Hand-over note: visit to a maker of steel rules, vernier beams and dials

Their in-house automation team wants a fibre-laser marking workstation on a granite base, with a linear and a rotary table under one head. They will build and maintain twelve a year for their own lines. This is a premium machine: accuracy comes before price.

**Work**
- Graduations up to 700 mm long, placed to 5 µm; dials up to 250 mm across.
- Payload with fixture: 20 kg on the linear table, 10 kg on the rotary. Work up to 150 mm tall.
- They change between rules and dials several times a shift and don't want to rebuild the machine each time.
- Linear moves at 200 mm/s, rotation at 100°/s, head lift at 20 mm/s.
- The head must not sink when power fails.

**Given equipment**
- Their qualified recipe uses a 30 W, 1064 nm, air-cooled pulsed source and a 160 mm scan lens with an M85 × 1 thread, focusing 180 mm below its front.
- The motion controller must be a 19-inch unit to IEC 60297, drawn out from the front.
- Jobs come from a PC by USB.

**Place**
- Clear bay 1.8 m wide and 1.6 m deep, including everything that moves; height 1.5 m.
- Work surface 700 to 900 mm above the floor.
- At most 750 kg, rolled into place and levelled on an ordinary shop floor.
- Room at 20 ± 1 °C, with some metal dust.
- 230 V single phase from a 10 A socket, about 1.8 kW.

**Safety**
- The beam is open (class 4, IEC 60825-1) in a laser room with an interlocked door. The machine needs a key, a door-contact input and stop buttons within reach. No software may lie in the stop path.

---

## What 5 µm asks for

Three things use up the 5 µm:

- **Tilt.** 10 µrad of guide tilt moves the mark by 0.01 µm for each millimetre between scale and work.
- **Scanner.** At 160 mm focal length, 30 µrad of beam drift is 160 × 0.03 = 4.8 µm. Drift of the mirrors' gain grows with their angle, so the tables must place each line near the lens axis, and the mirrors only draw the stroke.
- **Temperature.** Aluminium and steel differ by about 11.5 µm/m per degree, or 8 µm over 700 mm.

The load cases are 20 kg on the long table, 10 kg on the dial table, and a head of about 14 kg with its beams (estimate).

## What moves, and what stands still

| Choice | Taken | Rejected | Why |
|---|---|---|---|
| Long move | Work moves under a fixed portal | Head travels along a beam | A scale on the beam lies about 170 mm above the work: 1.7 µm per 10 µrad. Ours lies 53 mm below a flat rule: 0.5 µm |
| Base | Granite, 1200 × 850 × 100 mm | Steel plate of equal mass, 34 mm | E·t³ is 50 × 100³ against 210 × 34³: granite is about six times stiffer |
| Dial table | Behind the long table, on the same carriage | Placed on the long table | 120 mm of table plus 150 mm of work is 270 mm; the lens focuses up to 171 mm above the plate |
| Head lift | Two trapezoidal screws | Ball screws with brakes | The trapezoidal screws normally lock themselves, even if the belt tears, so they need only one brake, on the motor |

Dial and work plate both lie 792 mm above the floor, so changing over needs only a Y move and, for work of equal height, no refocusing. The X module is 1000 mm long and cannot pass between the uprights, whose inner faces are 764 mm apart. That sets the rear end of Y, which travels 480 mm in all.

## A slab that the frame cannot bend

The welded frame stands on four levelling casters. The slab rests on three 16 mm balls between conical seats in the jack posts and V-blocks that point to a common centre, so frame twist and growth don't strain it. Two stop screws wait 1 mm under it, toward its rear corners, in case someone leans on it.

## Four driven axes

| Axis | Needs | Has |
|---|---|---|
| Y, 480 mm | 90 kg × 2 m/s² = 180 N, plus drag | 1.27 N m × 2π × 0.9 / 5 mm = 1400 N |
| X, 780 mm | 32 kg × 2 m/s² = 64 N, plus drag | 0.32 N m, same lead: 360 N |
| C, endless | 0.12 kg m² × 17.5 rad/s² = 2.1 N m | 6 N m direct drive |
| Z, 260 mm | 14 kg × 9.81 = 137 N | 800 N, limited by the belt |

The moving masses are estimates.

**Y and X.** At 5 mm lead, 200 mm/s is 2400 rpm, and the servos give 3000. The X screw is the limit: with a 13 mm root and 874 mm length it may turn at 15.1 × 10⁷ × 13 / 874² = 2570 rpm. Y runs on size 20 rails, X on size 15. Optical scales close both loops. X reads a tape on the module's rear face, with its head hung from the saddle, so a bending table leaves the 0.5 mm gap alone.

**C.** A frameless motor turns a hollow spindle in one crossed-roller bearing. Two opposed read heads cancel the encoder ring's eccentricity.

**Z.** One stepper turns both screws through a belt, 24 to 36 teeth, so the crossbeams stay level. Tr18 × 4 has a helix angle of 4.5° and holds while friction stays above 0.08. Grease can bring a bronze nut close to that, so the stepper carries a spring-applied 1 N m brake, which its drive opens only while the motor has torque. Tr16 × 4 would have an 11.5 mm root, thinner than its 12 mm journal.

Each linear axis has two limit switches, a home switch and polyurethane buffers. The buffers take a saddle, a nut housing or lugs, never a guide block.

## Made twelve times a year

| Pieces | Material | Process | What it asks of the shape |
|---|---|---|---|
| Frame tubes | S235 | Sawn, drilled, welded | Square cuts, vent holes |
| Stage and portal plates, saddles, nut housings | 6061-T6 | Milled | Most inside corners 5.5 mm, for a 10 mm cutter |
| X body | 6063-T6 | Sawn, milled | Rail seats and screw land cut in one set-up |
| Uprights, crossbeams | 6063-T6 slotted profile | Sawn, tapped | Joints at ends and slots |
| Rotary housing and disc; spindle | 6061-T6; C45 | Turned | Steps fall from one end |
| Controller and laser cases | DC01 | Laser-cut, folded | Corner reliefs, clinch nuts |
| Stage covers, head cover, laser front | 5052-H32 | Laser-cut, some folded | Constant thickness |
| Switch plate, sensor flags | Stainless 304 | Laser-cut, some folded | Constant thickness |
| Head nose, pendant shells, cradle | PA12 | Printed | Outer walls of 2.5 mm or more |
| Jack posts; V-blocks | 42CrMo4; tool steel O1 | Turned; milled | Plain seats for the balls |

Slab, rails, screws, bearings, motors, drives, laser source and optics are bought. At this volume no piece justifies a mould or die.

## Stopping the beam without software

The rack and laser-unit stop buttons, the key and the door contact lie in series in both channels of a safety relay. It opens the source's interlock and tells the servo drives to stop at once. After 0.1 s it removes the torque of all four drives and opens two contactors in series. Only the key resets it. The pendant's halt button goes through the motion controller, so it is a convenience and not one of these stops. There is no shutter: a stop can end the beam only through the source's interlock and its supply.

## Leads that follow the tables

The X and C motors' leads run through a wide chain, most encoder leads through a narrow one, both with 28 mm radius. The X read head has its own small chain. Apart from the earth lead, which is screwed on, every lead leaves the controller by a keyed plug. Slack in a tray behind lets the controller slide out 300 mm while connected. Its lid comes off only after the stop screws and plugs are out.

## Building and servicing it

1. Weld the frame, set the jacks, lower the slab, fit the rim and slide in the controller.
2. Square the Y base on the granite by indicator and bolt it down, then fit rails, screw, saddles and carrier.
3. Add the rotary table, the X module and the work plate.
4. Build the portal. Lay the endless belt over both screw pulleys, close the top plate over it and bring the motor up into the loop.
5. Stand the portal on the granite and square it to the stage by indicator; fit head and laser unit; test the stops; calibrate.

Dowels let the X module and the rotary table go back where they were.

## Check against the brief

- **5 µm:** to be tested, at 20 °C and at 1 °C off. Uncorrected, 1 °C would cost 8 µm on a 700 mm steel rule, so one temperature sensor on the X body, for the scale, and one under the work plate, for the rule, let the motion controller correct the scale factor. Zeroed to 0.05 °C at calibration, they leave up to 0.7 × (23 + 11.5) × 0.05 = 1.2 µm. With 0.5 µm of tilt and 4.8 µm of beam drift that makes 6.5 µm, too much: the drift must be corrected, perhaps by the coaxial camera on a reference mark, which has to be worked out. On a 250 mm dial, 5 µm is 0.04 mrad; encoder and bearing errors have yet to be added up. The rule must first lie on the plate until it has taken the plate's temperature.
- **700 mm graduations, 250 mm dials:** met, with 780 mm travel and a 300 mm disc.
- **20 kg:** carried, but not shown at 5 µm. Spread along the plate, it sags the ends by about 0.1 mm and tilts them by 4/3 × 0.1 mm / 325 mm = 0.4 mrad, or 0.4 µm per millimetre of height. All of it at one end gives about 0.7 mm and 3.2 µm per millimetre, a miss: the table must be stiffer, unless the buyer can keep heavy work in the middle.
- **10 kg on the dial table:** met: turning it takes 2.1 of the motor's 6 N m, and the bearing is rated for tens of kilonewtons.
- **150 mm tall work:** met for focus, up to 171 mm, and for passage. With the table far to the right, the plate's right half passes under the laser unit and its shelf in the last 80 mm of Y, so the shelf sits high enough in its column slots to leave 160 mm under its knobs; 130 mm lower, it would leave about 30 mm.
- **Changeover:** met, by a Y move, as long as work left on the dial table is under 140 mm tall: with the head focused on the bare plate, the crossbeams pass 142 mm above the disc. Work of 140 to 150 mm misses this: may it come off before rules are marked, or must the X module, and the shelf with it, stand higher, at the cost of refocusing?
- **Speeds:** Y, X and C (17 rpm) met by calculation; X has little margin, 2400 of 2570 rpm. Z's stepper must turn at 450 rpm, and its torque there has to be read from the maker's curve.
- **Head holds without power:** met by calculation. Without any friction in the screws, the head would put 137 N × 4 mm / 2π × 24 / 36 = 58 N mm on the motor, and its brake holds 1 N m. If the belt tears, only the screws hold, while their friction stays above 0.08, and a well-greased bronze nut can come close to that; to be tested.
- **Source and lens:** met; focus on the bare plate lies within Z travel, 89 mm above its lower end.
- **19-inch controller, USB:** USB is met. The controller misses IEC 60297: its panel's outer screw slots lie 82.5 mm from the middle, not 73.0 or 88.9 mm. They and the rack posts' holes must move.
- **Bay:** met, 1.60 m wide with the table at both ends of travel, about 1.37 m deep, 1.36 m high. With the controller drawn out to its stops it takes the full 1.6 m of depth; to open its lid it must come right out, which the bay can't hold: has the buyer space in front of it?
- **Work height:** met, 792 mm.
- **750 kg:** about 620 kg estimated; to be weighed. If the floor lifts one wheel, a diagonal pair may carry 310 kg each, or 750 / 2 = 375 kg at the limit, so the casters are rated for 500 kg; the next smaller size bears only 280 kg.
- **Dust:** wipers, covers and a labyrinth under the disc; to be tested. The fans' air inlets have no filters yet and need them.
- **Supply:** about 8 A at rated load. Short peaks exceed 10 A, and the inlet's fuse and the thermal breaker must ride through them; to be tested. If they trip, the drives' peak currents must be limited.
- **Stops, key, door:** missed for reach. The circuit is met for both mushroom buttons, key and door; to be tested on each machine. The pendant's halt passes through software and doesn't count as a stop. One mushroom sits 0.32 m above the floor, the other 0.6 m behind the front edge, both out of easy reach: a two-channel stop button in series with them must replace the halt, in a deeper pendant whose cradle moves from 0.7 m behind that edge to the front, clear of the work plate, which can pass the edge by 32 mm. The pendant's case, the cradle's support and the lead's way to the front have to be worked out.
- **Class 4 rules:** missed. IEC 60825-1 also asks for a beam stop or attenuator, and there is none. The head needs a spring-closed shutter that only the safety relay lets open; its place in the beam path has to be worked out.
- **Cost:** not costed.

Two more points stay open. The lens hangs about 140 mm ahead of the front crossbeam, so settling time needs testing. At the rear end of Y, the work plate's front edge is still 47.5 mm in front of the lens axis, so only the mirrors reach it, and rules that need 5 µm must lie further back.

Next, since the model that follows has neither shutter nor pendant stop yet:

1. Work out and draw these two, then test them with brake, casters and shelf; all five hold up its release, as do the rack slots, the table's stiffness and the beam drift.
2. Zero the temperature sensors before the 5 µm test.
3. Ask the buyer about tall work on the dial table, heavy work at the plate's end and space in front of the bay.

design.py (build123d, millimetres) builds the pieces and their assembly, and ends with product, the parts list, where each made piece names the folder of its shop programs. Its other words: bodies: what moves as one, the first standing still; joins: how the copies of a body hold; joints: a tree, each at 0 in the pose drawn; stops: copies that meet at the end of a range; couples: gears, screws, belts and cables; cables: drawn only; order: each copy with the way it comes from, and how far; show: about six seconds of the product at work; slings: cloth or cord fast to two bodies; carries: the load of its use; yearly: how many are made in a year; spec: the ratings, loads, sizes and flows of such a product; drives: what moves each axis; tools: tool points with their payload; unit: two parts of one bought reducer or screw. Part 1 of 6:

FILE: design.py
"""Fibre-laser scale-marking workstation: Y, X and C tables on granite, a lifting head on a fixed portal."""
from functools import cache
from math import asin, atan2, cos, degrees, hypot, radians, sin, sqrt, tan

from build123d import *


# Metric threads: pitch, tap drill, clearance hole, counterbore (diameter, depth)
PITCH = {3: 0.5, 4: 0.7, 5: 0.8, 6: 1, 8: 1.25, 10: 1.5, 20: 2.5}
CORE = {3: 2.5, 4: 3.3, 5: 4.2, 6: 5, 8: 6.8, 10: 8.5, 20: 17.5}
CLEAR = {3: 3.4, 4: 4.5, 5: 5.5, 6: 6.6, 8: 9, 10: 11}
SINK = {3: (6.5, 3.4), 4: (8, 4.4), 5: (10, 5.4), 6: (11, 6.4), 8: (15, 8.6), 10: (18, 10.6)}
CLINCH_NUT = {3: (6.3, 1.5, 4.2), 4: (7.9, 2, 5.4), 5: (8.7, 2, 6.4), 6: (11, 4, 8.7)}  # body, height, hole in the sheet
GLAND_PITCH, GLAND_REACH, CONDUIT_THREAD, CONDUIT_REACH = 1.5, 8, 40, 16  # cable glands (EN 60423)
SOCKETS = {12: (16, 18, 15, 40), 23: (25, 28, 26, 55)}  # M12 and M23 connectors: fixing thread, flats; the plug's diameter and length
SOCKET_NUT, SOCKET_TOP, PLUG_Z = 4, 14, 5
LEAD_IN = 0.5
DOWEL_SLOT = (9, 6.02, 2.6)  # for the second dowel of a pair: length, width, corner

# Frame
FRAME_W = 1000
FRAME_D = 1300
TUBE, TUBE_R = 120, 6
TUBE_WALL = 4
CASTER_H, CASTER_PLATE, CASTER_PLATE_T, CASTER_HOLES = 103, 90, 5, 70
FOOT_W, FOOT_T = 130, 12
LOW_RAIL_H, LOW_TOP = 60, 180
RING_Z = 406
RING_H = 40
VENT_D = 6
LEG_X = (FRAME_W - TUBE) / 2
LEG_Y = (TUBE / 2, FRAME_D - TUBE / 2)
LEG_H = RING_Z - CASTER_H - FOOT_T
POST_H = RING_Z - LOW_TOP
CROSS_L, SIDE_L = FRAME_W - 2 * TUBE, FRAME_D - 2 * TUBE
RIM_TOP, RIM_T, RIM_H, RIM_OVER = 516, 3, 108, 6
RIM_WINDOW = (876, 1216)
RIM_SCREW_X, RIM_SCREW_Y = 470, 560
BAY_L = (SIDE_L - TUBE) / 2
RUNNER, RUNNER_X = (60, 40, 3, 4.5), 185  # under the controller: width, height, wall, corner
LEAD_TRAY, LEAD_TRAY_Z, LOOP_Y = (680, 44, 2), 128, (770, 1090)  # for the leads' slack: width, lip, sheet
CLAMP_X, CLAMP_Z, CLAMP_W, CLAMP_BASE = (-366, -280, -79, 289, 348), 470, 52, 1  # for the leads, on the rear skirt
SLAB_CLAMP_Y, COLUMN_CLAMP_W, COLUMN_CLAMP_Z = 1180, 38, ((660, 940, 1200), (700, 790))
RIM_POST_D, RIM_POST_H = 25, RIM_TOP - RIM_T - RING_Z - RING_H

# Granite slab on three balls
SLAB_W, SLAB_TOP = 850, 561
SLAB_D, SLAB_T = 1200, 100
INSERTS = {8: (16, 28, 20), 10: (18, 32, 24)}  # diameter, length, thread
BEARER_Y, JACK_X, JACK_HOLE = (260, 1060), 320, 25
PAD_W, PAD_T = 60, 20
JACK_L, JACK_SEAT, JACK_END, JACK_END_L, BALL_D = 90, 14, 16, 20, 16
VEE_W, VEE_T, VEE_DEPTH, VEE_RELIEF = 50, 12, 8, 4
BALL_Z = SLAB_TOP - SLAB_T - VEE_T + VEE_DEPTH - BALL_D / sqrt(2)
JACK_TOP = BALL_Z - BALL_D / sqrt(2) + JACK_SEAT / 2

# Controller: 19 inch rack, 5U (IEC 60297)
RACK_Y, RACK_Z = 68, (LOW_TOP + RING_Z) / 2
PANEL_W, PANEL_H, PANEL_T, RACK_COLUMNS, RACK_ROW = 482.6, 221.5, 3, 465, 82.5
SPARE_SLOTS = (70, 57, -12.5, -25)
BAYS, BAY_Z = ((-171, 34), (54, 179)), 94
RACK_OPENING, RACK_ANGLE = 450, (50, 40, 5)
RACK_BOX = (440, 550, 219.5)
PAN_T, PAN_LIP, HOOD_T, HOOD_GAP, LIP_SCREW_Z = 2, 22, 1.5, 0.5, 13
LID_SCREW_Y = (40, 275, 510)
DRAW_STOP_Y = 310  # two screw heads meet the rack posts when the controller is 300 mm out
HANDLE_X, HANDLE_Z, HANDLE_HOLES, HANDLE_FOOT = 202, -3, 122, 8
PANEL_SCREW = (207, -102)
PLATE_AT, PLATE_SIZE, PLATE_HOLES, PLATE_WINDOW = (-88.5, 17), (130, 96, 1.5), (120, 86), (104, 64)
ROCKER_AT, ROCKER_HOLE, STOP_AT, STOP_COLLAR_H = (-28.5, 10), (22, 30), (27, 14), 24
RACK_UNITS = {  # width, length, height, x, y
    "48 V supply": (127, 278, 84, -145, 170), "24 V supply": (97, 159, 30, -150, 420),
    "Y drive": (40, 130, 110, -40, 420), "X drive": (40, 130, 110, 20, 420), "C drive": (40, 130, 110, 80, 420),
    "Z drive": (35, 118, 76, 140, 420), "Motion controller": (110, 130, 35, 130, 120),
    "Safety relay": (45, 100, 100, -50, 120), "First contactor": (45, 75, 80, 0, 110), "Second contactor": (45, 75, 80, 48, 110),
    "Mains terminals": (30, 60, 45, -55, 260), "Fuse block": (36, 90, 60, -12, 255), "Brake chopper": (40, 80, 40, 36, 250),
    "Earth block": (20, 70, 30, 190, 390)}
LUG_T, LUG_REACH, TERMINAL_H, EARTH_LUG_L = 4, 8, 8, 12
IO_AT, IO_SIZE, IO_HOLES, STANDOFF_H, PCB_T = (130, 275), (130, 80), (120, 70), 8, 1.6
IO_PLUGS = {"supply": (-59, 0), "controller": (25, -30), "Z": (-42, 30), "X": (-14, 30), "Y": (14, 30), "pendant": (42, 30)}
FAN, FAN_T, FAN_HOLES = 120, 25, 105
RACK_FAN_AT, INLET_AT, INLET_HOLE = (-140, 125), (185, 175), (28, 48)
ENTRY_AT, ENTRY_SIZE, ENTRY_HOLES, ENTRY_WINDOW = (70, 95), (276, 92, 6), (260, 76), (244, 68)  # the socket plate
SIGNAL_ROW, SIGNAL_PITCH, POWER_ROW, ENTRY_EARTH_X = 17, 22, -15, (55, 90)
SIGNAL_LEADS = ("Z sensors", "X sensors", "Y sensors", "Y encoder", "Y scale", "C heads", "X head", "X encoder", "pendant", "safety", "link")
MOTOR_LEADS, POWER_LEADS = {"Z motor": -110, "X motor": -85, "C motor": -60}, {"Y motor": -25, "laser mains": 15}
EARTH_AT, LID_EARTH_AT = (190, 470), (200, 380)

# Profile rails: width, height, counterbore depth, screw; blocks: width, height, length, holes across and along
RAILS = {15: (15, 12.5, 5.3, 4), 20: (20, 17.5, 8.5, 5)}
BLOCKS = {15: (34, 24, 58, 26, 26), 20: (44, 30, 78, 32, 36)}
RAIL_PITCH, BLOCK_CAP, BLOCK_THREAD = 60, 9, 7.5
# Screw sets (DIN 69051 flange): nut body, flange, flats, length, bolt circle, screw; journal, bearing outside and width, drive end
NUTS = {16: (28, 48, 40, 42, 38, 5), 20: (36, 58, 44, 51, 47, 6)}
ENDS = {16: (12, 28, 8, 10), 20: (15, 32, 9, 12)}
NUT_FLANGE_T, LOCKNUT_T = 10, 8
SHIM, SHIM_BORE, FLOAT = 0.5, {16: 20, 20: 25}, 0.5  # shims behind each fixed pair, end play of each tail bearing
HOUSING_L, HOUSING_W, HOUSING_FACE, HOUSING_BACK, HOUSING_HOLES = 30, 50, 21, 19, (40, 16)
SUPPORT_T, SUPPORT_HOLE, CAP_W, CAP_T, CAP_HOLES = 24, 23, 36, 2, 27
BUFFER_D, BUFFER_H = 16, 8
TRIP, OVERRUN = 1, {"X": 8, "Y": 10, "Z": 3}  # past each range first the limit switch, then room to brake, then the buffer
SHOULDER_H = 3  # the datum edges that rails and guide blocks are pushed against
SENSOR_HOLES, SENSOR_LUG, SENSOR_H, FLAG_TIP = 18, 3, 18, 11.5
FLAT_SENSOR, SENSING_GAP, Z_TARGET = (11, 7), 1.5, 8
FLAG_T, FLAG_W, FLAG_HOLES, FLAG_LEG = 1, 16, 9, 17
LIMIT_GAP = FLAG_W / 2 + TRIP

# Y stage, about its middle on the granite
Y_MID, Y_LEN = 535, 930
Y_W, Y_SOLE_W, Y_SOLE_T, Y_SOLE_OVER = 490, 486, 12, 14
Y_BED_T = 20
Y_BED_Z = Y_SOLE_T + Y_BED_T
Y_PLATE_T, Y_PLATE_TOP, Y_PLATE_CHAMFER = 12, 77, 12
Y_LOW_SCREWS, Y_LOW_Z = (-200, -100, 0, 100, 200), 22
Y_RIB_X, Y_BEAM_SCREW_X, Y_HIGH_Z = 120, 210, 47
Y_BEAM_W, Y_BEAM_H, Y_REBATE, Y_RIB_T = 50, 25, 2, 20
Y_RAIL_X, Y_RAIL_L, Y_RAIL_HOLES = 212, 910, 15
Y_AXIS_Z = 56
Y_HOLD_X, Y_HOLD_Y = 165, (-390, -130, 130, 390)
Y_COVER_X, Y_COVER_T, Y_COVER_SCREWS = (34, 182), 2, (48, 168)
Y_BUFFER, Y_BUFFER_X, Y_BUFFER_Z = (20, 25, 6), 50, 47  # height, diameter, stud
Y_STOP, Y_STOP_SCREW_Y = (28, 46, 30), (21, 37)
TRAY_T, TRAY_OUT, TRAY_Z, TRAY_LIP, TRAY_TOP, TRAY_L = 2, 304, 18, 33, 65, 950
TRAY_SCREW_Y, TRAY_SCREW_Z = (-400, -135, 135, 400), 45
Y_SCALE_W, Y_SCALE_Z, Y_SCALE_Y = 12, (29, 60), (-477, 327)
Y_SCALE_END, Y_SCALE_SCREW_Y, Y_SCALE_SPACER = 34, (-455, 305), (10, 4.5)  # its end blocks stand on the beam's milled side
Y_TAIL_Y, Y_TAIL_W, Y_TAIL_T, Y_TAIL_HOLES = -445, 60, 20, 46
Y_MOUNT_W, Y_MOUNT_L, Y_MOUNT_HOLES, Y_MOUNT_WEB, Y_SHOULDER_D = 64, 78, (50, 24), 4, 27
Y_MOTOR = (60, 110, 50, 49.5, 5, 6, 14, 30)  # frame, length, pilot, hole square, screw, flange, shaft, its length
Y_CAR, Y_BLOCK_Y = -130, 150  # middle of the carriage, and its blocks about it
Y_SADDLE_LIP, Y_SADDLE_L, Y_SADDLE_T, Y_SADDLE_SCREWS, Y_SADDLE_DOWEL_Y = 4, 390, 12, (-185, -75, 75, 185), 105
Y_HOUSING_W, Y_HOUSING_L, Y_HOUSING_BELOW, Y_HOUSING_HOLES = 60, 40, 22, 25
Y_HOUSING_FOOT = (130, 10, 8.5)  # the wings that meet the buffers: width, top, root radius
Y_RANGE = (-110, 370)
Y_SENSOR_Z, Y_SENSOR_Y = 43.5, (Y_RANGE[0] - LIMIT_GAP, Y_RANGE[0] + 25, Y_RANGE[1] + LIMIT_GAP)
Y_HEAD_HOLES, Y_LEAD_HOLE = 40, (-95, 44)
CHAINS = {"Wide": (-277, 40, 4), "Narrow": (289, 22, 11)}  # x, width, window
CHAIN_H, CHAIN_PITCH, CHAIN_BEND_Y, CHAIN_RUN, CHAIN_END_L, CHAIN_HOLES = 15, 20, -307, 200, 30, 14
CHAIN_BOSS, CHAIN_PAD = (8, 4.4), (25, 8)  # nut traps in the end brackets; the pad gives the links headroom
CARRIER_Z = Y_BED_Z + Y_BEAM_H + BLOCKS[20][1] + Y_SADDLE_T
CHAIN_R = (CARRIER_Z - CHAIN_PAD[1] - TRAY_Z - TRAY_T - CHAIN_H) / 2
CHAIN_END_Y = CHAIN_BEND_Y + CHAIN_RUN + CHAIN_END_L / 2
CARRIER_W, CARRIER_FRONT, CARRIER_T, GRID = 650, 100, 12, 25  # M6 on a 25 mm grid
CARRIER_D = 560
CARRIER_SLOT_Y, CARRIER_SLOT_L = 507, 66
CARRIER_TOP = SLAB_TOP + CARRIER_Z + CARRIER_T

# X module, about the middle of its underside
X_OFF, X_MID = -13, 212.5
RISER_X, RISER_W, RISER_L, RISER_BASE, RISER_H, RISER_BLOCK = 250, 80, 200, 12, 29, 130
RISER_NOSE, RISER_FEET, RISER_HOLES = (36, 176, 23), (2 * GRID, 7 * GRID), (50, 44)
RISER_DOWEL_Y = 50
X_LEN, X_END_T, X_W, X_WALL_TOP = 1000, 12, 134, 48
X_BODY_L = X_LEN - 2 * X_END_T
X_FLOOR, X_WALL, X_TROUGH, X_SEAT_Z, X_SEAT_W, X_LAND_W = 10, 4, 64, 27, 16, 56
X_RAIL_Y, X_RAIL_L, X_RAIL_HOLES, X_BLOCK_X = 44, 958, 16, 45
X_AXIS_Z, X_SUPPORT_X, X_SUPPORT_W, X_SUPPORT_H, X_SUPPORT_HOLES = 35, 441, 50, 44, 39
X_END_SCREWS, X_BUFFER_AT = (50, 13), (34, 58.5)
X_MOTOR = (50, 85, 30, 40, 4, 5, 8, 25)
X_SHEET, X_COVER_TOP, X_COVER_LIP, X_COVER_SCREW_Y = 1.2, 68, 10, 45
X_FRONT, X_FRONT_H, X_FRONT_SCREW_Z, X_STEP_Y = -94.5, 49, (7, 43), -80
X_SLOT_Z, X_SLOT_L, X_SLOT_W = 23, 878, 4
X_TRAVEL, X_SENSOR_X = 390, (-410, -375, 410)
X_BUFFER_H, X_TONGUE_W = 15, 2 * (X_SENSOR_X[2] - X_TRAVEL - TRIP)
X_PLUG_AT = (425, -81)
TEMP_SENSOR, TEMP_X, TEMP_WORK = (16, 7, 4), (450, 27.5), (-80, 125)  # on the X body's front face, and under the work plate's rear edge
X_SADDLE_L, X_SADDLE_W, X_SADDLE_Z, X_SADDLE_TOP = 150, 162, X_SEAT_Z + BLOCKS[15][1], 71
X_DECK, X_WING, X_GROOVE, X_GROOVE_Z, X_NUT_X = 64, 12, 6, 55.5, 6.5
X_FLAG_W, X_FLAG_Z, X_FLAG_FRONT = 11, 58.5, -97
BOX_L, BOX_Y, BOX_Z, BOX_SCREWS = 24, (-80, -30), (15, 63), (-40, (27, 53))
DSUB_AT, DSUB_HOLES, DSUB_WINDOW, DSUB_SHELL, DSUB_POST = (-66, 39), 25, (11.4, 20), (19.3, 10.7), 4.8  # D-sub 9 (IEC 60807-3)
X_LEAD_HOLE = (-72, 34)
X_CLAMP_W, X_CLAMP_X, X_CLAMP_Z, X_LEAD_PITCH = 20, (-440, -350), 12, 8  # hold the servo's two leads to the rear face, under the read head
TABLE_L, TABLE_W, TABLE_T, TABLE_CHAMFER = 770, 240, 12, 8
TABLE_SCREW_X, TABLE_DOWEL_X = 55, 25
WORK_L, WORK_W, WORK_T, WORK_HOLES, WORK_LINES, LINE_DEPTH = 800, 260, 8, (32, 10), 22, 0.4
WORK_SCREW_X, WORK_SCREW_Y = (-350, -125, 125, 350), 100
TAPE_L, TAPE_W, TAPE_T, READ_GAP, READ_HEAD, READ_FACE, READ_HOLES = 840, 8, 0.5, 0.5, (36, 10, 13), 8, 18
BRACKET_L, BRACKET_T, BRACKET_Y, BRACKET_SCREW_X = 90, 8, (68.5, 114), 38
X_CHAIN, X_CHAIN_Y = (22, 11, 10, 18, 220), 102  # for the read head's lead: width, window, height, radius, run
X_TRAY_X, X_TRAY_OUT, X_TRAY_TOP, X_TRAY_LIP, X_TRAY_SCREWS = (-7, 453), 120, 22, 8, ((45, 225, 405), 14)
WORK_Z = X_SADDLE_TOP + TABLE_T

C_Y, DISC_D, DISC_T, DISC_TOP, DISC_HOLES, DISC_CENTRE = 500, 300, 15, 120, 80, 8
C_FLANGE_D, C_FLANGE_T, C_FEET, C_BODY_D, C_FLOOR, C_WELL_D, C_THROUGH = 236, 12, 6 * GRID, 190, 8, 118, 80
ROLLER = (80, 165, 22, 97, 148)  # RU124X: bore, outside, width, inner and outer bolt circle
ROLLER_BOLTS, C_ROLLER_Z, C_SHOULDER, C_RIM_D, C_RIM_TOP = 10, 76, 103, 184, 108
STATOR, ROTOR = (129, 95.5, 32, 70), (94, 70, 38, 64)  # outside, bore, from, to
C_RING_H, C_TRACK_Z = 8.5, C_FLOOR + READ_HEAD[1] / 2  # the encoder ring's track lies level with the middle of its heads
C_RING = (75, 50, C_TRACK_Z - C_RING_H / 2, C_TRACK_Z + C_RING_H / 2)  # outside, bore, from, to
C_TAPER, C_RING_BOLTS, C_RING_SHOULDER = 15, (6, 62), C_RING[3] + 0.5  # the encoder ring is drawn onto a cone and trued by its screws
SPINDLE_FLANGE, SPINDLE_TOP, SPINDLE_BORE, C_DOWEL = 112, 111, 30, (20, 20)
C_SOCKET_Z, C_LEAD_D, C_FOOT_DOWEL = 25, 10, 106  # the leads leave from the well under the stator

# Portal; slotted profiles with 8 mm slots: lip, width under it, depth, where the flank turns in, void
PROFILES = {40: (4.3, 20, 12.2, 6.7, (17, 7, 11.5, 6)), 30: (2.2, 16.5, 9, 4, (13, 4.5, 9.5, 5))}
SLOT_MOUTH, PROFILE_R, COLUMN_THREAD, BEAM_THREAD = 8.2, 3, 22, 18
STRIP_WALL, STRIP_BARB, SHORT_STRIP = 1, 0.4, 670  # cover strips in the front slots
COLUMN, COLUMN_X, COLUMN_TOP = 40, 402, 1315
Z_Y, COLUMN_Y = 860, 70
PORTAL_FOOT, PORTAL_HOLD_X, PORTAL_HOLD_Y, PORTAL_EARTH_AT = (90, 360, 20), (350, 390), 155, (55, -100)
COLUMN_Z = SLAB_TOP + PORTAL_FOOT[2]
COLUMN_L = COLUMN_TOP - COLUMN_Z
SLOT_NEAR, SLOT_FAR = COLUMN_Y - COLUMN / 2, COLUMN_Y + COLUMN / 2
GUSSET_T, GUSSET_H, GUSSET_BASE, GUSSET_TOP, GUSSET_TOE = 10, 227, 320, 210, 27
GUSSET_SCREW_Z, GUSSET_FOOT_Y = (80, 200), 125
TOP_T, TOP_W, TOP_D, TOP_OVER = 15, 2 * COLUMN_X + COLUMN, 2 * (COLUMN_Y + COLUMN), 35
Z_POSE, Z_RANGE, Z_SCREW_D = 1024, (-149, 111), 18
Z_FACE = COLUMN_X - COLUMN / 2
Z_SCREW_X = Z_FACE - BLOCKS[15][1] + HOUSING_FACE
Z_SUPPORT_Z, Z_SUPPORT_L, Z_SUPPORT_BODY, Z_SUPPORT_EAR, Z_BUFFER_AT = (728, 1258), 136, ((-21, 19), 48), 10, (10, 26.5)
Z_STOP, Z_STOP_AT, Z_STOP_HOLES = (17, 26, 18), (-23.5, 99), 12  # lugs on the side plates that meet the buffers
Z_RAIL_L, Z_RAIL_HOLES, Z_BLOCK_Z = 500, 8, 79
Z_RAIL_MID = (Z_SUPPORT_Z[0] + SUPPORT_T + Z_SUPPORT_Z[1]) / 2
Z_SENSOR_Z = (Z_RANGE[0] - LIMIT_GAP, Z_RANGE[1] - 30, Z_RANGE[1] + LIMIT_GAP)
SIDE_T, SIDE_H, SIDE_Y, SIDE_NECK = 10, 234, (-75, 80), 116
BEAM, BEAM_Y = 30, (-205, -100)
BEAM_L = 2 * (Z_SCREW_X - HOUSING_FACE - SIDE_T)
Z_MOTOR, Z_MOTOR_AT = (57, 148, 38.1, 47.14, 5, 5, 8, 21), (-305, 80)  # NEMA 23; the last 40 mm are the brake
Z_MOTOR_PLATE, SPACER_D, SPACER_H = (68, 8), 10, 16
TENSIONER_X, TENSIONER_Y, TENSIONER_T, TENSIONER_SLOTS = (-242, -147), (38, 104), 6, ((-228, -162), 90)
IDLER_D, IDLER_AT = 22, ((-228, 52), (-104, 88))
BELT_PITCH, BELT_W, BELT_T, BELT_Z, MOTOR_TEETH, SCREW_TEETH = 3, 9, 1.3, 1306.5, 24, 36  # HTD 3M

# Marking head, about the lens axis on the underside of its base
HEAD_W, HEAD_L, HEAD_H, HEAD_FRONT, SHELL_T = 180, 430, 112, -75, 3
HEAD_BACK = HEAD_FRONT + HEAD_L
NOSE_FLAT, NOSE_SWEEP, WEDGE = 30, 15, (14, 3, 34, 109)
NOSE_END, HEAD_BASE_T, HEAD_REAR_T = 60, 12, 10
HEAD_MOUNT_W, HEAD_MOUNT_T, HEAD_MOUNT_X = 220, 6, 100
HEAD_HOLD_X, HEAD_HOLD_Y = 70, (185, 230)
NOSE_SCREW_Y, COVER_SCREW_Y, REAR_SCREW_X = (-40, 35), (90, 210, 325), 60
BEAM_X, BEAM_Z, GALVO_D, GALVO_L, GALVO_GAP = -15, 38, 22, 42, 17
SCANNER_X, SCANNER_Y, SCANNER_H, SCANNER_POCKET = (-50, 50), (-32, 32), 58, ((-30, 18), 44, 43)
SCANNER_SCREWS, BEAM_EXIT_D = ((-42, 42), 10), 70
GALVO_FLANGE, GALVO_HOLES, GALVO_PEG = (38, 26, 3), 30, (15, 8)
LENS_THREAD, LENS_D, LENS_OUT, RING_D, RING_T, RING_HOLES = 85, 90, 28, 100, 13, (50, 78)  # M85 x 1
LENS_CELL, LENS_FRONT = (66, 11), 76  # clear diameter and top of the rear cell, which reaches up through the base; front glass
SPLITTER_Y, SPLITTER, SPLITTER_HOLES = 54, 40, 24  # folds the camera in
PILOT_Y, PILOT, PILOT_HOLES = 89, 26, 16  # folds the pointer in, behind it
OPTIC_D, EXPANDER_Y, ISOLATOR_Y = 34, (106, 166), (170, 296)
SADDLE_Y, SADDLE_W, SADDLE_T, SADDLE_H, SADDLE_HOLES = (136, 190, 276), 54, 14, 52, 42
HEAD_UNITS = {"Galvo A amplifier": (44, 60, 30, 42, 125), "Galvo B amplifier": (44, 60, 30, 42, 222),
              "Scan receiver": (36, 60, 20, -64, 290)}
VIEW_Y, VIEW_HOLES, DIODE_AT, LIGHT_AT = -61, 20, (65, -50), (35, -65)
GLOW_SIZE, GLOW_Z, GLOW_HOLES, GLOW_BOSS, GLOW_LEAD = (36, 64), 72, 26, 6, 18

# Laser unit, about the middle of its chassis' lower front edge
LASER_AT, LASER_BOX = (512.5, 636, 977), (152, 415, 270)
LASER_W, LASER_H = LASER_BOX[0] + 2 * HOOD_T, LASER_BOX[2] + HOOD_GAP + HOOD_T
FRONT_T, FASCIA_T, CONTROL_WINDOW = 4, 1, (122, 183, 252)
VEE_WINDOW, SIDE_WINDOW = ((-59, 155), (0, 22), (59, 155)), ((63, 114), (16, 14), (63, 14))
MESH_D, MESH_PITCH, MESH_COUNT, MESH_Z = 3, (5, 4.3), (26, 34), 14
LASER_STOP_AT, KEY_AT, LASER_ROCKER_AT, LAMP_X, LAMP_Y = (-33, 229), (-33, 198), (29, 221), (20, 35), 15
FRONT_STUDS = ((-50, 261), (50, 261), (0, 10))
HOOD_SCREW_Y, HOOD_SCREW_Z, HOOD_REAR_Y = 55, (45, 231), 380
HOOD_SEAM_Z = 245
LASER_UNITS = {"Fibre source": (65, 245, 200, -34, 215), "Marking controller": (24, 130, 100, 18, 130),
               "Scanner supply": (28, 130, 97, 20, 292), "Laser supply": (30, 199, 98, 54, 230)}
LASER_FAN_Z, CONDUIT_AT, USB_AT = 105, (-34, 190), (40, 196)
LASER_SOCKETS = {"laser mains": (48, 238), "safety": (12, 240), "link": (-18, 240), "door": (-50, 240)}
KNOB_X, KNOB_Y, LASER_FOOT_X = -50, (54, 396), 52
LASER_EARTH_AT, HOOD_EARTH_AT, SIDE_EARTH_AT, FASCIA_EARTH_Z = (55, 365), (-5, 372), (365, 150), 168.5
SHELF_T, SHELF_W, SHELF_H, SHELF_Y, SHELF_SCREW_Z = 4, 100, 262, (-210, 190), (55, 215)
SHELF_PIN, SHELF_PIN_Y = (8, 18), 60  # two pins in the unit's side keep it from tipping while the knobs are out

# Pendant, about the middle of its face
PENDANT_AT, PENDANT = (430, 702, 1313), (76, 100, 30)
PENDANT_WALL, PENDANT_LID, PENDANT_BOARD_Y, PENDANT_HOLES, PENDANT_PLUG_Z = 2.5, 3, 9, (61, 85), -8
KEY_X, KEY_Z, KEY_CAP = (-18, 0, 18), (35, 18, 1), 12
BUTTON_X, BUTTON_Z, BUTTON_D, BUTTON_BEZEL, PENDANT_LAMP_Z, PENDANT_LEAD = 16.5, -33, 13, (18, 1.5), -17, (-8, 17)
PENDANT_CORES = ("+5V", "GND", *(f"KEY{k}" for k in range(1, 10)), "HALT", "START", "LAMP")
CRADLE_W, CRADLE_FLOOR, CRADLE_LIP, CRADLE_SCREW_Z = 92, 6, 3, (-12, -38)
CRADLE_SLEEVE = (10, 7.5)  # steel, so that the screws don't load the plastic
CRADLE_BACK = Z_Y - COLUMN_Y - COLUMN - PENDANT_AT[1]

UP, DOWN = Rot(0, 0, 0), Rot(180, 0, 0)
FRONT, BACK = Rot(90, 0, 0), Rot(-90, 0, 0)
LEFT, RIGHT = Rot(0, -90, 0), Rot(0, 90, 0)
QUARTER, HALF, TILT = Rot(0, 0, 90), Rot(0, 0, 180), Rot(0, 180, 0)
CUT = Mode.SUBTRACT


def pm(half, middle=0):
    return middle - half, middle + half


def row(count, pitch, middle=0):
    return [middle + (k - (count - 1) / 2) * pitch for k in range(count)]


def spots(way, xs=0, ys=0, zs=0):
    """A grid of places whose z axes point out of the face."""
    xs, ys, zs = (v if isinstance(v, (list, tuple)) else [v] for v in (xs, ys, zs))
    return [Pos(x, y, z) * way for x in xs for y in ys for z in zs]


def circle_of(count, d, z=0, start=0):
    return [Rot(0, 0, start + 360 * k / count) * Pos(d / 2, 0, z) for k in range(count)]


def on(frames, places, lift=0):
    """The places of a pattern on each frame, lifted along their own axes."""
    frames = frames if isinstance(frames, list) else [frames]
    return [frame * place * Pos(0, 0, lift) for frame in frames for place in places]


def sunk(frames, places, m):
    return on(frames, places, -SINK[m][1])


def block(x, y, z, mode=Mode.ADD):
    with Locations((sum(x) / 2, sum(y) / 2, sum(z) / 2)):
        Box(abs(x[1] - x[0]), abs(y[1] - y[0]), abs(z[1] - z[0]), mode=mode)


def rod(places, d, z0, z1, mode=Mode.ADD):
    with Locations(*on(UP, places, (z0 + z1) / 2)):
        Cylinder(d / 2, abs(z1 - z0), mode=mode)


def drill(places, d, depth):
    with Locations(*places):
        Hole(d / 2, depth)


def tap(places, m, depth):
    """Blind thread over a tap drill that runs three pitches deeper."""
    drill(places, m, depth)
    drill(places, CORE[m], depth + 3 * PITCH[m])


def dowel_hole(places):
    """Reamed 6 H7, over a drill that runs a little deeper."""
    drill(places, 6, 8)
    drill(places, 5.8, 9)


def counterbore(places, m, depth):
    with Locations(*places):
        CounterBoreHole(CLEAR[m] / 2, SINK[m][0] / 2, SINK[m][1], depth)


def countersink(places, m, depth):
    with Locations(*places):
        CounterSinkHole(CLEAR[m] / 2, 1.12 * m, depth, 90)


def seat(place, d, depth):
    """A bored seat with its lead-in."""
    with Locations(place):
        CounterSinkHole(d / 2, d / 2 + LEAD_IN, depth, 90)


def outline(points, plane=Plane.XY, radius=0):
    with BuildSketch(plane) as sketch:
        Polygon(*points, align=None)
        if radius:
            fillet(sketch.vertices(), radius)
    return sketch.sketch


def rounded(w, h, r, plane=Plane.XY, at=((0, 0),)):
    with BuildSketch(plane) as sketch:
        with Locations(*at):
            RectangleRounded(w, h, r)
    return sketch.sketch


def dowel_pair(hole, slot, depth):
    """Slip fits for two dowels: the hole locates the piece, and the slot, which points at it, squares it."""
    drill([hole], DOWEL_SLOT[1], depth)
    plane = Plane(slot.position, slot.position - hole.position, Plane(slot).z_dir)
    extrude(rounded(*DOWEL_SLOT, plane), depth, both=True, mode=CUT)


def slots(length, w, plane, at, turn=0):
    with BuildSketch(plane) as sketch:
        with Locations(*at):
            SlotOverall(length, w, rotation=turn)
    return sketch.sketch


def bent(points, t, plane):
    """The section of sheet that is bent along these mid-thickness points, inside radius t."""
    with BuildSketch(plane) as sketch:
        with BuildLine():
            FilletPolyline(*points, radius=1.5 * t)
        trace(line_width=t)
    return sketch.sketch


def spin(profile):
    revolve(outline(profile, Plane.XZ), Axis.Z)


def hexagon(flats, z, height, mode=Mode.ADD):
    with BuildSketch(Plane.XY.offset(z)) as sketch:
        RegularPolygon(flats / 2, 6, major_radius=False)
    extrude(sketch.sketch, height, mode=mode)


def mirrored(half):
    return [*half, *[(-u, v) for u, v in reversed(half)]]


def facing(y):
    """The XZ plane at y; it looks to the front."""
    return Plane.XZ.offset(-y)


# ---------------------------------------------------------------- frame and slab
CASTER_BOLTS = spots(DOWN, pm(CASTER_HOLES / 2), pm(CASTER_HOLES / 2))
RIM_SCREWS = spots(UP, pm(RIM_SCREW_X), row(3, RIM_SCREW_Y))
RACK_ROWS = row(3, RACK_ROW)
JACKS = [(-JACK_X, BEARER_Y[0]), (JACK_X, BEARER_Y[0]), (0, BEARER_Y[1])]
TIP_STOPS = [(x, BEARER_Y[1]) for x in pm(JACK_X)]
JACK_CENTRE_Y = sum(y for _, y in JACKS) / 3
Y_HOLDS = spots(UP, pm(Y_HOLD_X), Y_HOLD_Y)
STAGE_INSERTS = on(Pos(0, Y_MID - FRAME_D / 2), Y_HOLDS)
PORTAL_INSERTS = spots(UP, [s * x for s in (-1, 1) for x in PORTAL_HOLD_X], pm(PORTAL_HOLD_Y, Z_Y - FRAME_D / 2))
JACK_PROFILE = [(JACK_END / 2 - 1, -JACK_L), (JACK_END / 2, 1 - JACK_L), (JACK_END / 2, JACK_END_L - JACK_L),
                (10, JACK_END_L + 2 - JACK_L), (10, -2), (8, 0)]


def tube(height, length):
    with BuildSketch(Plane.YZ) as section:
        RectangleRounded(TUBE, height, TUBE_R)
        RectangleRounded(TUBE - 2 * TUBE_WALL, height - 2 * TUBE_WALL, TUBE_R - TUBE_WALL, mode=CUT)
    extrude(section.sketch, length / 2, both=True)


@cache
def make_leg():
    with BuildPart() as leg:
        tube(TUBE, LEG_H)
    return leg.part


@cache
def make_side_post():
    with BuildPart() as post:
        tube(TUBE, POST_H)
        drill(spots(BACK, 0, TUBE / 2), VENT_D, 2 * TUBE_WALL)
    return post.part


@cache
def make_lower_side_rail():
    with BuildPart() as rail:
        tube(LOW_RAIL_H, SIDE_L)
        drill(spots(DOWN, 0, 0, -LOW_RAIL_H / 2), VENT_D, 2 * TUBE_WALL)
    return rail.part


@cache
def make_lower_cross_rail():
    with BuildPart() as rail:
        tube(LOW_RAIL_H, CROSS_L)
        drill(spots(BACK, EARTH_AT[0], TUBE / 2), 4, 2 * TUBE_WALL)  # vent and M4 earth point
    return rail.part


@cache
def make_top_side_rail():
    with BuildPart() as rail:
        tube(RING_H, FRAME_D)
    return rail.part


@cache
def make_top_cross_rail():
    with BuildPart() as rail:
        tube(RING_H, CROSS_L)
        drill(spots(UP, 0, 0, RING_H / 2), VENT_D, 2 * TUBE_WALL)
    return rail.part


@cache
def make_bearer():
    with BuildPart() as bearer:
        tube(RING_H, CROSS_L)
        drill(spots(UP, row(3, JACK_X), 0, RING_H / 2), JACK_HOLE, RING_H)
    return bearer.part


@cache
def make_runner():
    w, h, wall, r = RUNNER
    with BuildPart() as runner:
        extrude(rounded(w, h, r, Plane.YZ), BAY_L / 2, both=True)
        extrude(rounded(w - 2 * wall, h - 2 * wall, r - wall, Plane.YZ), BAY_L / 2, both=True, mode=CUT)
        drill(spots(DOWN, 0, 0, -h / 2), VENT_D, 2 * wall)
    return runner.part


@cache
def make_lead_tray():
    w, lip, t = LEAD_TRAY
    with BuildPart() as tray:
        extrude(bent(mirrored([((w - t) / 2, lip), ((w - t) / 2, t / 2)]), t, Plane.XZ), BAY_L / 2, both=True)
    return tray.part


@cache
def make_foot_plate():
    with BuildPart() as plate:
        extrude(rounded(FOOT_W, FOOT_W, 6), FOOT_T)
        drill(CASTER_BOLTS, 8, FOOT_T)
    return plate.part


@cache
def make_jack_pad():
    with BuildPart() as pad:
        block(pm(PAD_W / 2), pm(PAD_W / 2), (-PAD_T, 0))
        drill([UP], 20, PAD_T)
    return pad.part


@cache
def make_rim_post():
    with BuildPart() as post:
        rod([UP], RIM_POST_D, -RIM_POST_H, 0)
        tap([UP], 8, 16)
    return post.part


@cache
def make_rack_post():
    w, d, t = RACK_ANGLE
    with BuildPart() as post:
        extrude(outline([(0, 0), (w, 0), (w, t), (t, t), (t, d), (0, d)]), POST_H / 2, both=True)
        drill(spots(FRONT, w - (RACK_COLUMNS - RACK_OPENING) / 2, 0, RACK_ROWS), 6, t)
    return post.part


@cache
def make_rim():
    x, y, z = FRAME_W / 2 + RIM_OVER, FRAME_D / 2 + RIM_OVER, -RIM_T / 2
    with BuildPart() as rim:
        extrude(bent(mirrored([(y + z, -RIM_H), (y + z, z)]), RIM_T, Plane.YZ), x - 2 * RIM_T - 1, both=True)
        extrude(bent(mirrored([(x + z, -RIM_H), (x + z, z)]), RIM_T, Plane.XZ), y - 2 * RIM_T - 1, both=True)
        for side in (-1, 1):  # the skirts meet at the corners, below open bend reliefs
            block(pm(x), (side * (y - RIM_T), side * y), (-RIM_H, -2 * RIM_T - 2))
            block((side * (x - RIM_T), side * x), pm(y - RIM_T - 0.4), (-RIM_H, -2 * RIM_T - 2))
        extrude(rounded(*RIM_WINDOW, 6), -RIM_T, mode=CUT)
        drill(RIM_SCREWS, CLEAR[8] + 1, RIM_T)
    return rim.part


@cache
def make_cable_clamp(width):
    with BuildPart() as clamp:
        extrude(rounded(width, 24, 2), CLAMP_BASE)
        block(pm(width / 2), pm(6), (0, CLAMP_BASE + 10))
        block(pm(width / 2 - 2), pm(6), (CLAMP_BASE, CLAMP_BASE + 8.2), CUT)
    return clamp.part


@cache
def make_jack_post():
    with BuildPart() as post:
        spin([(0, -JACK_L), *JACK_PROFILE, (JACK_SEAT / 2, 0), (0, -JACK_SEAT / 2)])
        drill(spots(RIGHT, JACK_END / 2, 0, JACK_END_L / 2 - JACK_L), 6.5, JACK_END)  # for a tommy bar
    return post.part


@cache
def make_vee_block():
    with BuildPart() as vee:
        block(pm(VEE_W / 2), pm(VEE_W / 2), (0, VEE_T))
        extrude(outline([(-VEE_DEPTH, VEE_T), (0, VEE_T - VEE_DEPTH), (VEE_DEPTH, VEE_T)], Plane.YZ), VEE_W, both=True, mode=CUT)
        rod(spots(RIGHT, 0, 0, VEE_T - VEE_DEPTH + VEE_RELIEF / 2), VEE_RELIEF, -VEE_W, VEE_W, CUT)
    return vee.part


@cache
def make_slab():
    with BuildPart() as slab:
        block(pm(SLAB_W / 2), pm(SLAB_D / 2), (-SLAB_T, 0))
        chamfer(slab.edges(), 2)
        for m, places in ((8, STAGE_INSERTS), (10, PORTAL_INSERTS)):
            drill(places, INSERTS[m][0] + 0.2, INSERTS[m][1])
    return slab.part


@cache
def make_insert(m):
    d, length, thread = INSERTS[m]
    with BuildPart() as insert:
        rod([UP], d, -length, 0)
        drill([UP], m, thread)
    return insert.part


CASTER_WHEEL = Pos(0, 72.5, -68.75) * RIGHT


@cache
def make_caster_body():
    with BuildPart() as body:
        with BuildSketch(Plane.XY.offset(-92.5)) as plan:
            Circle(53.75)
            Polygon((-51.875, 13.75), (51.875, 13.75), (30, 95), (-30, 95), align=None)
        extrude(plan.sketch, 64)
        extrude(outline([(-62.5, -75), (-15, -71.25), (30, -30), (30, -12.5), (-62.5, -12.5)], Plane.YZ), 62.5, both=True, mode=CUT)
        fillet(body.edges().group_by(Axis.Z)[0], 3.75)
        rod([UP], 78.75, -100, -35, CUT)
        block(pm(17.5), (40.625, 112.5), (-100, -35), CUT)
        rod([UP], 67.5, -35, -22.5)
        rod([UP], 57.5, -22.5, -CASTER_PLATE_T)
        extrude(rounded(CASTER_PLATE, CASTER_PLATE, 6), -CASTER_PLATE_T)
        drill(CASTER_BOLTS, CLEAR[8], CASTER_PLATE_T)
        rod([CASTER_WHEEL], 10, -18.75, 18.75)
    return body.part


@cache
def make_caster_pad():
    with BuildPart() as pad:
        spin([(0, -CASTER_H), (36.25, -CASTER_H), (36.25, -72.5), (31.25, -65), (10, -62.5), (10, -35), (0, -35)])
    return pad.part


@cache
def make_caster_dial():
    with BuildPart() as dial:
        rod([UP], 65, -50, -38.75)
        rod(circle_of(10, 68.75), 11.25, -50, -38.75, CUT)
        rod([UP], 20, -50, -38.75, CUT)
    return dial.part


@cache
def make_caster_wheel():
    with BuildPart() as wheel:
        Cylinder(31.25, 32)
        fillet(wheel.edges().filter_by(GeomType.CIRCLE), 3)
        Hole(5)
    return wheel.part


# ---------------------------------------------------------------- sheet cases and the rack controller
def lug_holes(unit, z=0):
    _, length, _, x, y = unit
    return spots(UP, x, pm(length / 2 + LUG_REACH, y), z)


def unit_holes(units, z=0):
    return [hole for unit in units.values() for hole in lug_holes(unit, z)]


def fan_screws(x, y, z):
    return spots(BACK, pm(FAN_HOLES / 2, x), y, pm(FAN_HOLES / 2, z))


def side_screws(w, ys, zs):
    return spots(LEFT, -w / 2, ys, zs) + spots(RIGHT, w / 2, ys, zs)


def pan(w, d, h):
    """Floor with front wall, rear wall and two low lips."""
    m, relief = PAN_T / 2, 2 * PAN_T + 1
    extrude(bent([(m, h), (m, m), (d - m, m), (d - m, h)], PAN_T, Plane.YZ), w / 2 - relief, both=True)
    extrude(bent(mirrored([(w / 2 - m, PAN_LIP), (w / 2 - m, m)]), PAN_T, facing(d / 2)), d / 2 - relief, both=True)


def hood(w, d, h):
    x, z = (w + HOOD_T) / 2, h + HOOD_GAP + HOOD_T / 2
    extrude(bent(mirrored([(x, 1), (x, z)]), HOOD_T, facing(d / 2)), d / 2, both=True)


def fan_guard(x, y, z):
    for dz in row(9, 12):
        extrude(slots(2 * round(sqrt(57 ** 2 - (abs(dz) + 2) ** 2)), 7, facing(y), [(x, z + dz)]), PAN_T, mode=CUT)
    drill(fan_screws(x, y, z), CLEAR[4], PAN_T)


PANEL_UP = RACK_Z - LOW_TOP
HANDLES = spots(FRONT, pm(HANDLE_X), 0, HANDLE_Z)
HANDLE_SCREWS = on(HANDLES, spots(UP, 0, pm(HANDLE_HOLES / 2)))
PANEL_SCREWS = spots(FRONT, pm(PANEL_SCREW[0]), 0, PANEL_SCREW[1])
PLATE = Pos(PLATE_AT[0], 0, PLATE_AT[1]) * FRONT
PLATE_SCREWS = spots(UP, pm(PLATE_HOLES[0] / 2), pm(PLATE_HOLES[1] / 2))
PANEL_FIXINGS = PANEL_SCREWS + on(PLATE, PLATE_SCREWS)
LID_SCREWS = side_screws(RACK_BOX[0], LID_SCREW_Y, LIP_SCREW_Z)
LID_EARTH = Pos(*LID_EARTH_AT, RACK_BOX[2] + HOOD_GAP + HOOD_T) * DOWN * QUARTER
IO_SCREWS = spots(UP, pm(IO_HOLES[0] / 2), pm(IO_HOLES[1] / 2))
ENTRY = Pos(ENTRY_AT[0], RACK_BOX[1], ENTRY_AT[1]) * BACK
ENTRY_FIXINGS = spots(UP, pm(ENTRY_HOLES[0] / 2), pm(ENTRY_HOLES[1] / 2))
ENTRY_SOCKETS = {name: Pos(x, SIGNAL_ROW, ENTRY_SIZE[2]) for name, x in zip(SIGNAL_LEADS, row(len(SIGNAL_LEADS), SIGNAL_PITCH))}
ENTRY_SOCKETS.update({name: Pos(x, POWER_ROW, ENTRY_SIZE[2]) for name, x in (MOTOR_LEADS | POWER_LEADS).items()})
ENTRY_EARTHS = [Pos(ENTRY_EARTH_X[0], POWER_ROW) * DOWN, Pos(ENTRY_EARTH_X[1], POWER_ROW, ENTRY_SIZE[2])]
DRAW_STOPS = side_screws(RACK_BOX[0], DRAW_STOP_Y, LIP_SCREW_Z)
BAY_SEAMS = [((x0 + x1) / 2, x1 - x0, 2 * BAY_Z) for x0, x1 in BAYS]


@cache
def make_rack_panel():
    with BuildPart() as panel:
        extrude(rounded(PANEL_W, PANEL_H, 2, Plane.XZ), -PANEL_T)
        ears = [(x, z) for x in pm(RACK_COLUMNS / 2) for z in (*RACK_ROWS, *SPARE_SLOTS)]
        extrude(slots(10, 7, Plane.XZ, ears), -PANEL_T, mode=CUT)
        extrude(rounded(*PLATE_WINDOW, 4, Plane.XZ, [PLATE_AT]), -PANEL_T, mode=CUT)
        drill(HANDLE_SCREWS, CLEAR[5], PANEL_T)
        drill(PANEL_FIXINGS, CLEAR[3], PANEL_T)
        for x, w, h in BAY_SEAMS:  # the two module bays are outlines in one panel
            with BuildSketch(Plane.XZ) as seam:
                with Locations((x, 0)):
                    Rectangle(w + 0.4, h + 0.4)
                    Rectangle(w - 0.4, h - 0.4, mode=CUT)
            extrude(seam.sketch, -0.3, mode=CUT)
    return panel.part


@cache
def make_switch_plate():
    w, h, t = PLATE_SIZE
    with BuildPart() as plate:
        extrude(rounded(w, h, 3), t)
        block(pm(ROCKER_HOLE[0] / 2, ROCKER_AT[0]), pm(ROCKER_HOLE[1] / 2, ROCKER_AT[1]), (0, t), CUT)
        drill([Pos(*STOP_AT)], 22.3, t)  # IEC 60947-5-1 pilot device
        drill(PLATE_SCREWS, CLEAR[3], t)
    return plate.part


@cache
def make_rack_chassis():
    w, d, h = RACK_BOX
    panel = Pos(0, 0, PANEL_UP)
    with BuildPart() as chassis:
        pan(w, d, h)
        extrude(rounded(*PLATE_WINDOW, 4, Plane.XZ, [(PLATE_AT[0], PLATE_AT[1] + PANEL_UP)]), -PAN_T, mode=CUT)
        drill(on(panel, HANDLE_SCREWS), CLINCH_NUT[5][2], PAN_T)
        drill(LID_SCREWS + on(ENTRY, ENTRY_FIXINGS), CLINCH_NUT[4][2], PAN_T)
        drill(on(panel, PANEL_FIXINGS) + on(Pos(*IO_AT), IO_SCREWS), CLINCH_NUT[3][2], PAN_T)
        drill(unit_holes(RACK_UNITS) + [Pos(*EARTH_AT)], 4, PAN_T)
        fan_guard(RACK_FAN_AT[0], d, RACK_FAN_AT[1])
        block(pm(INLET_HOLE[0] / 2, INLET_AT[0]), (d - PAN_T, d), pm(INLET_HOLE[1] / 2, INLET_AT[1]), CUT)
        drill(DRAW_STOPS, CLINCH_NUT[6][2], PAN_T)
        extrude(rounded(*ENTRY_WINDOW, 6, facing(d), [ENTRY_AT]), PAN_T, mode=CUT)
    return chassis.part


@cache
def make_rack_lid():
    w, d, h = RACK_BOX
    with BuildPart() as lid:
        hood(w, d, h)
        drill(LID_SCREWS, CLEAR[4], HOOD_T)
        drill(DRAW_STOPS, CLEAR[6], HOOD_T)
        drill([LID_EARTH], 4, HOOD_T)
        extrude(slots(100, 6, Plane.YZ, [(y, h / 2) for y in row(10, 14, 130)], 90), w, both=True, mode=CUT)  # air inlet
    return lid.part


@cache
def make_handle():
    with BuildPart() as handle:
        arch = mirrored([(75, 0), (75, 14), (52, 36)]) + mirrored([(-48, 0), (-44, 24)])
        extrude(outline(arch, Plane.YZ), 12.5, both=True)
        fillet(handle.edges().filter_by(Axis.X).filter_by_position(Axis.Z, 10, 40), 5)
        extrude(rounded(16, 19, 3, Plane.XY.offset(HANDLE_FOOT), [(0, y) for y in pm(HANDLE_HOLES / 2)]), 40, mode=CUT)
        drill(spots(UP, 0, pm(HANDLE_HOLES / 2)), CLEAR[5], HANDLE_FOOT)
    return handle.part

@cache
def make_unit(w, length, h):
    """A cased electrical unit: two fixing lugs, cooling slots and a terminal strip on top."""
    with BuildPart() as unit:
        block(pm(w / 2), pm(length / 2), (0, h))
        block(pm(8), pm(length / 2 + LUG_REACH + 6), (0, LUG_T))
        block(pm(6), pm(length / 2 - 4), (h, h + TERMINAL_H))
        with Locations(*spots(UP, pm(w / 2), row(int(length // 24), 20), h / 2)):
            Box(3, 8, 0.6 * h, mode=CUT)
        drill(lug_holes((w, length, h, 0, 0)), CLEAR[4], LUG_T)
    return unit.part


@cache
def make_interface_board():
    with BuildPart() as board:
        extrude(rounded(*IO_SIZE, 2), PCB_T)
        drill(IO_SCREWS, 3.2, PCB_T)
    return board.part


FAN_THREADS = spots(UP, pm(FAN_HOLES / 2), pm(FAN_HOLES / 2))


@cache
def make_fan():
    with BuildPart() as fan:
        extrude(rounded(FAN, FAN, 6), -FAN_T)
        Hole(FAN / 2 - 2)
        rod([UP], 42, -FAN_T, -2)
        with PolarLocations(39, 7), Locations(Pos(0, 0, -FAN_T / 2) * Rot(35, 0, 0)):
            Box(39, 16, 1.5)
        drill(FAN_THREADS, 4, FAN_T)
    return fan.part


def socket_size(lead):
    return 23 if lead in POWER_LEADS else 12


@cache
def make_socket_plate():
    w, h, t = ENTRY_SIZE
    with BuildPart() as plate:
        extrude(rounded(w, h, 4), t)
        for name, place in ENTRY_SOCKETS.items():
            drill([place], SOCKETS[socket_size(name)][0], t)
        drill(ENTRY_FIXINGS, CLEAR[4], t)
        drill(ENTRY_EARTHS, 4, t)
    return plate.part


@cache
def make_socket(size):
    """A keyed panel connector (IEC 61076-2); the panel's face lies on z = 0."""
    thread, flats, _, _ = SOCKETS[size]
    with BuildPart() as socket:
        hexagon(flats, 0, SOCKET_NUT)
        rod([UP], thread, -GLAND_REACH, 0)
        rod([UP], size, 0, SOCKET_TOP)
        drill([Pos(0, 0, SOCKET_TOP)], size - 3, 8)
        block((size / 2 - 2.5, size / 2 - 1), pm(0.7), (SOCKET_TOP - 8, SOCKET_TOP - 1))
    return socket.part


@cache
def make_plug(size):
    _, _, d, length = SOCKETS[size]
    with BuildPart() as plug:
        spin([(0, 0), (d / 2, 0), (d / 2, 11), (d / 2 - 1, 11), (d / 2 - 1, 0.7 * length), (0.3 * d, length), (0, length)])
        drill([UP], size, SOCKET_TOP - PLUG_Z + 0.5)
    return plug.part


def snap_in(hole, panel, depth):
    """Bezel, body and spring barbs of a part that snaps into a panel."""
    w, h = hole
    extrude(rounded(w + 3, h + 3, 1.5), 2)
    block(pm(w / 2 - 0.1), pm(h / 2 - 0.1), (-depth, 0))
    extrude(outline(mirrored([(h / 2 + 0.5, -panel - 0.05), (h / 2 - 0.2, -panel - 7)]), Plane.YZ), 4, both=True)


@cache
def make_rocker(panel):
    with BuildPart() as rocker:
        snap_in(ROCKER_HOLE, panel, 24)
        extrude(outline([(-12, 2), (12, 2), (12, 3), (0, 4), (-12, 8)], Plane.YZ), 8.5, both=True)
    return rocker.part


@cache
def make_inlet():
    with BuildPart() as inlet:
        snap_in(INLET_HOLE, PAN_T, 45)
        extrude(outline(mirrored([(12, -8), (12, 3), (7, 8)]), Plane.XY.offset(2).rotated((0, 0, 90))), -16, mode=CUT)  # IEC 60320 C14
    return inlet.part


@cache
def make_barrel(d, collar, height, bore=0):
    """The threaded barrel of a panel device, with its collar on the panel."""
    with BuildPart() as barrel:
        rod([UP], collar, 0, height)
        chamfer(barrel.edges().sort_by(Axis.Z)[-1], 1)
        rod([UP], d, -14, 0)
        if bore:
            drill([Pos(0, 0, height)], bore, height + 6)
    return barrel.part


@cache
def make_mushroom(d, stem):
    with BuildPart() as head:
        spin([(0, 0), (stem / 2, 0), (stem / 2, 3), (d / 2, 4), (d / 2, 11), (0.4 * d, 14), (0.22 * d, 15), (0.2 * d, 12), (0.17 * d, 12),
              (0.16 * d, 13.5), (0, 14)])
        rod(circle_of(12, d + 3), 4.5, 3, 15, CUT)
    return head.part


@cache
def make_contact_block(d):
    with BuildPart() as contacts:
        rod([UP], d + 7, -6, 0)
        block(pm(d / 2 + 3), pm(d / 2 + 3), (-38, -6))
        drill([UP], d, 15)
    return contacts.part


@cache
def make_ring_nut(d):
    with BuildPart() as nut:
        with BuildSketch():
            RegularPolygon(d / 2 + 3, 6, major_radius=False)
            Circle(d / 2, mode=CUT)
        extrude(amount=-5)
    return nut.part


@cache
def make_gland(d, bore, reach=GLAND_REACH):
    with BuildPart() as gland:
        with BuildSketch():
            RegularPolygon(d / 2 + 1.5, 6, major_radius=False)
        extrude(amount=4)
        spin([(0, -reach), (d / 2, -reach), (d / 2, 6), (d / 2 + 2, 6), (d / 2 + 2, 17), (d / 2, 22), (0, 22)])
        Hole(bore / 2)
    return gland.part


@cache
def make_earth_lug():
    with BuildPart() as lug:
        rod([UP], 8, 0, 1)
        block((0, EARTH_LUG_L), pm(2.5), (0, 1))
        block((EARTH_LUG_L - 4, EARTH_LUG_L), pm(2.5), (0, 5))
        Hole(CLEAR[4] / 2)
    return lug.part


# ---------------------------------------------------------------- parts that the three slides share
def rail_holes(size, count):
    return spots(UP, 0, row(count, RAIL_PITCH), RAILS[size][1])


def block_holes(size):
    _, h, _, across, along = BLOCKS[size]
    return spots(UP, pm(across / 2), pm(along / 2), h)


def nut_holes(size, z=0):
    return circle_of(4, NUTS[size][4], z, 45)


def motor_holes(motor):
    return spots(UP, pm(motor[3] / 2), pm(motor[3] / 2))


def rail_section(size, play=0):
    w, h = RAILS[size][:2]
    x = w / 2 + play
    return outline(mirrored([(x, 0), (x, 0.35 * h), (x - 2, 0.5 * h), (x - 2, 0.6 * h), (x, 0.75 * h),
                             (x, h - 1 + play), (x - 1, h + play)]), Plane.XZ)


SENSOR_SCREWS = spots(UP, 0, pm(SENSOR_HOLES / 2))
FLAG_SCREWS = spots(UP, FLAG_LEG, pm(FLAG_HOLES / 2))
CAP_SCREWS = spots(UP, pm(CAP_HOLES / 2), pm(CAP_HOLES / 2))
HOUSING_SCREWS = spots(RIGHT, HOUSING_FACE, pm(HOUSING_HOLES[0] / 2), pm(HOUSING_HOLES[1] / 2))


@cache
def make_rail(size, length, count):
    _, h, depth, m = RAILS[size]
    with BuildPart() as rail:
        extrude(rail_section(size), length / 2, both=True)
        with Locations(*rail_holes(size, count)):
            CounterBoreHole(CLEAR[m] / 2, SINK[m][0] / 2 - 0.25, depth, h)
    return rail.part


@cache
def make_guide_block(size, caps=True):
    w, h, length, _, _ = BLOCKS[size]
    with BuildPart() as guide:
        block(pm(w / 2), pm(length / 2 - BLOCK_CAP), (4.5, h))
        if caps:
            block(pm(w / 2 - 0.5), pm(length / 2), (4.5, h - 0.5))
        extrude(rail_section(size, 0.05), length, both=True, mode=CUT)
        drill(block_holes(size), RAILS[size][3], BLOCK_THREAD)
    return guide.part


@cache
def make_guide_cap():
    w, h = BLOCKS[15][:2]
    with BuildPart() as cap:
        block(pm(w / 2 - 0.5), pm(BLOCK_CAP / 2), (4.5, h - 0.5))
        extrude(rail_section(15, 0.05), BLOCK_CAP, both=True, mode=CUT)
    return cap.part


@cache
def make_feed_screw(size, length, end, flat=False, thread=None):
    """The thread runs from z = 0, the shoulder of the fixed bearings, down to the floating one."""
    journal, _, width, drive = ENDS[size]
    r, j, e, lock = (thread or size) / 2, journal / 2, drive / 2, 2 * width + LOCKNUT_T + 1
    tail = j + 0.005  # k5, for the pressed-on bearing
    with BuildPart() as screw:
        spin([(0, -length - width), (j - LEAD_IN, -length - width), (tail, LEAD_IN - length - width), (tail, -length), (r, -length),
              (r, 0), (j, 0), (j, lock), (e, lock), (e, end - LEAD_IN), (e - LEAD_IN, end), (0, end)])
        if flat:
            block(pm(e), (-e, 0.5 - e), (lock + 1, end), CUT)
    return screw.part


@cache
def make_feed_nut(size, thread=None):
    d, flange, flats, length, _, m = NUTS[size]
    with BuildPart() as nut:
        with BuildSketch():
            Circle(flange / 2)
            Rectangle(flats, flange, mode=Mode.INTERSECT)
        extrude(amount=NUT_FLANGE_T)
        rod([UP], d - 0.05, NUT_FLANGE_T - length, 0)
        Hole((thread or size) / 2 + 0.1)
        drill(nut_holes(size), CLEAR[m], NUT_FLANGE_T)
    return nut.part


@cache
def make_inner_ring(size, rows):
    bore, outside, width, _ = ENDS[size]
    with BuildPart() as ring:
        rod([UP], bore + 0.32 * (outside - bore), 0, rows * width)
        Hole(bore / 2)
    return ring.part


@cache
def make_outer_ring(size, rows):
    bore, outside, width, _ = ENDS[size]
    with BuildPart() as ring:
        rod([UP], outside, 0, rows * width)
        Hole((bore + 0.32 * (outside - bore)) / 2 + 0.1)
        drill(spots(UP, 0, 0, (0, rows * width)), outside - 4.5, 0.3)
    return ring.part


@cache
def make_locknut(size):
    journal = ENDS[size][0]
    with BuildPart() as nut:
        rod([UP], journal + 9, 0, LOCKNUT_T)
        with PolarLocations(journal / 2 + 4.5, 4), Locations((0, 0, LOCKNUT_T)):
            Box(4, 3, LOCKNUT_T, mode=CUT)
        Hole(journal / 2)
    return nut.part
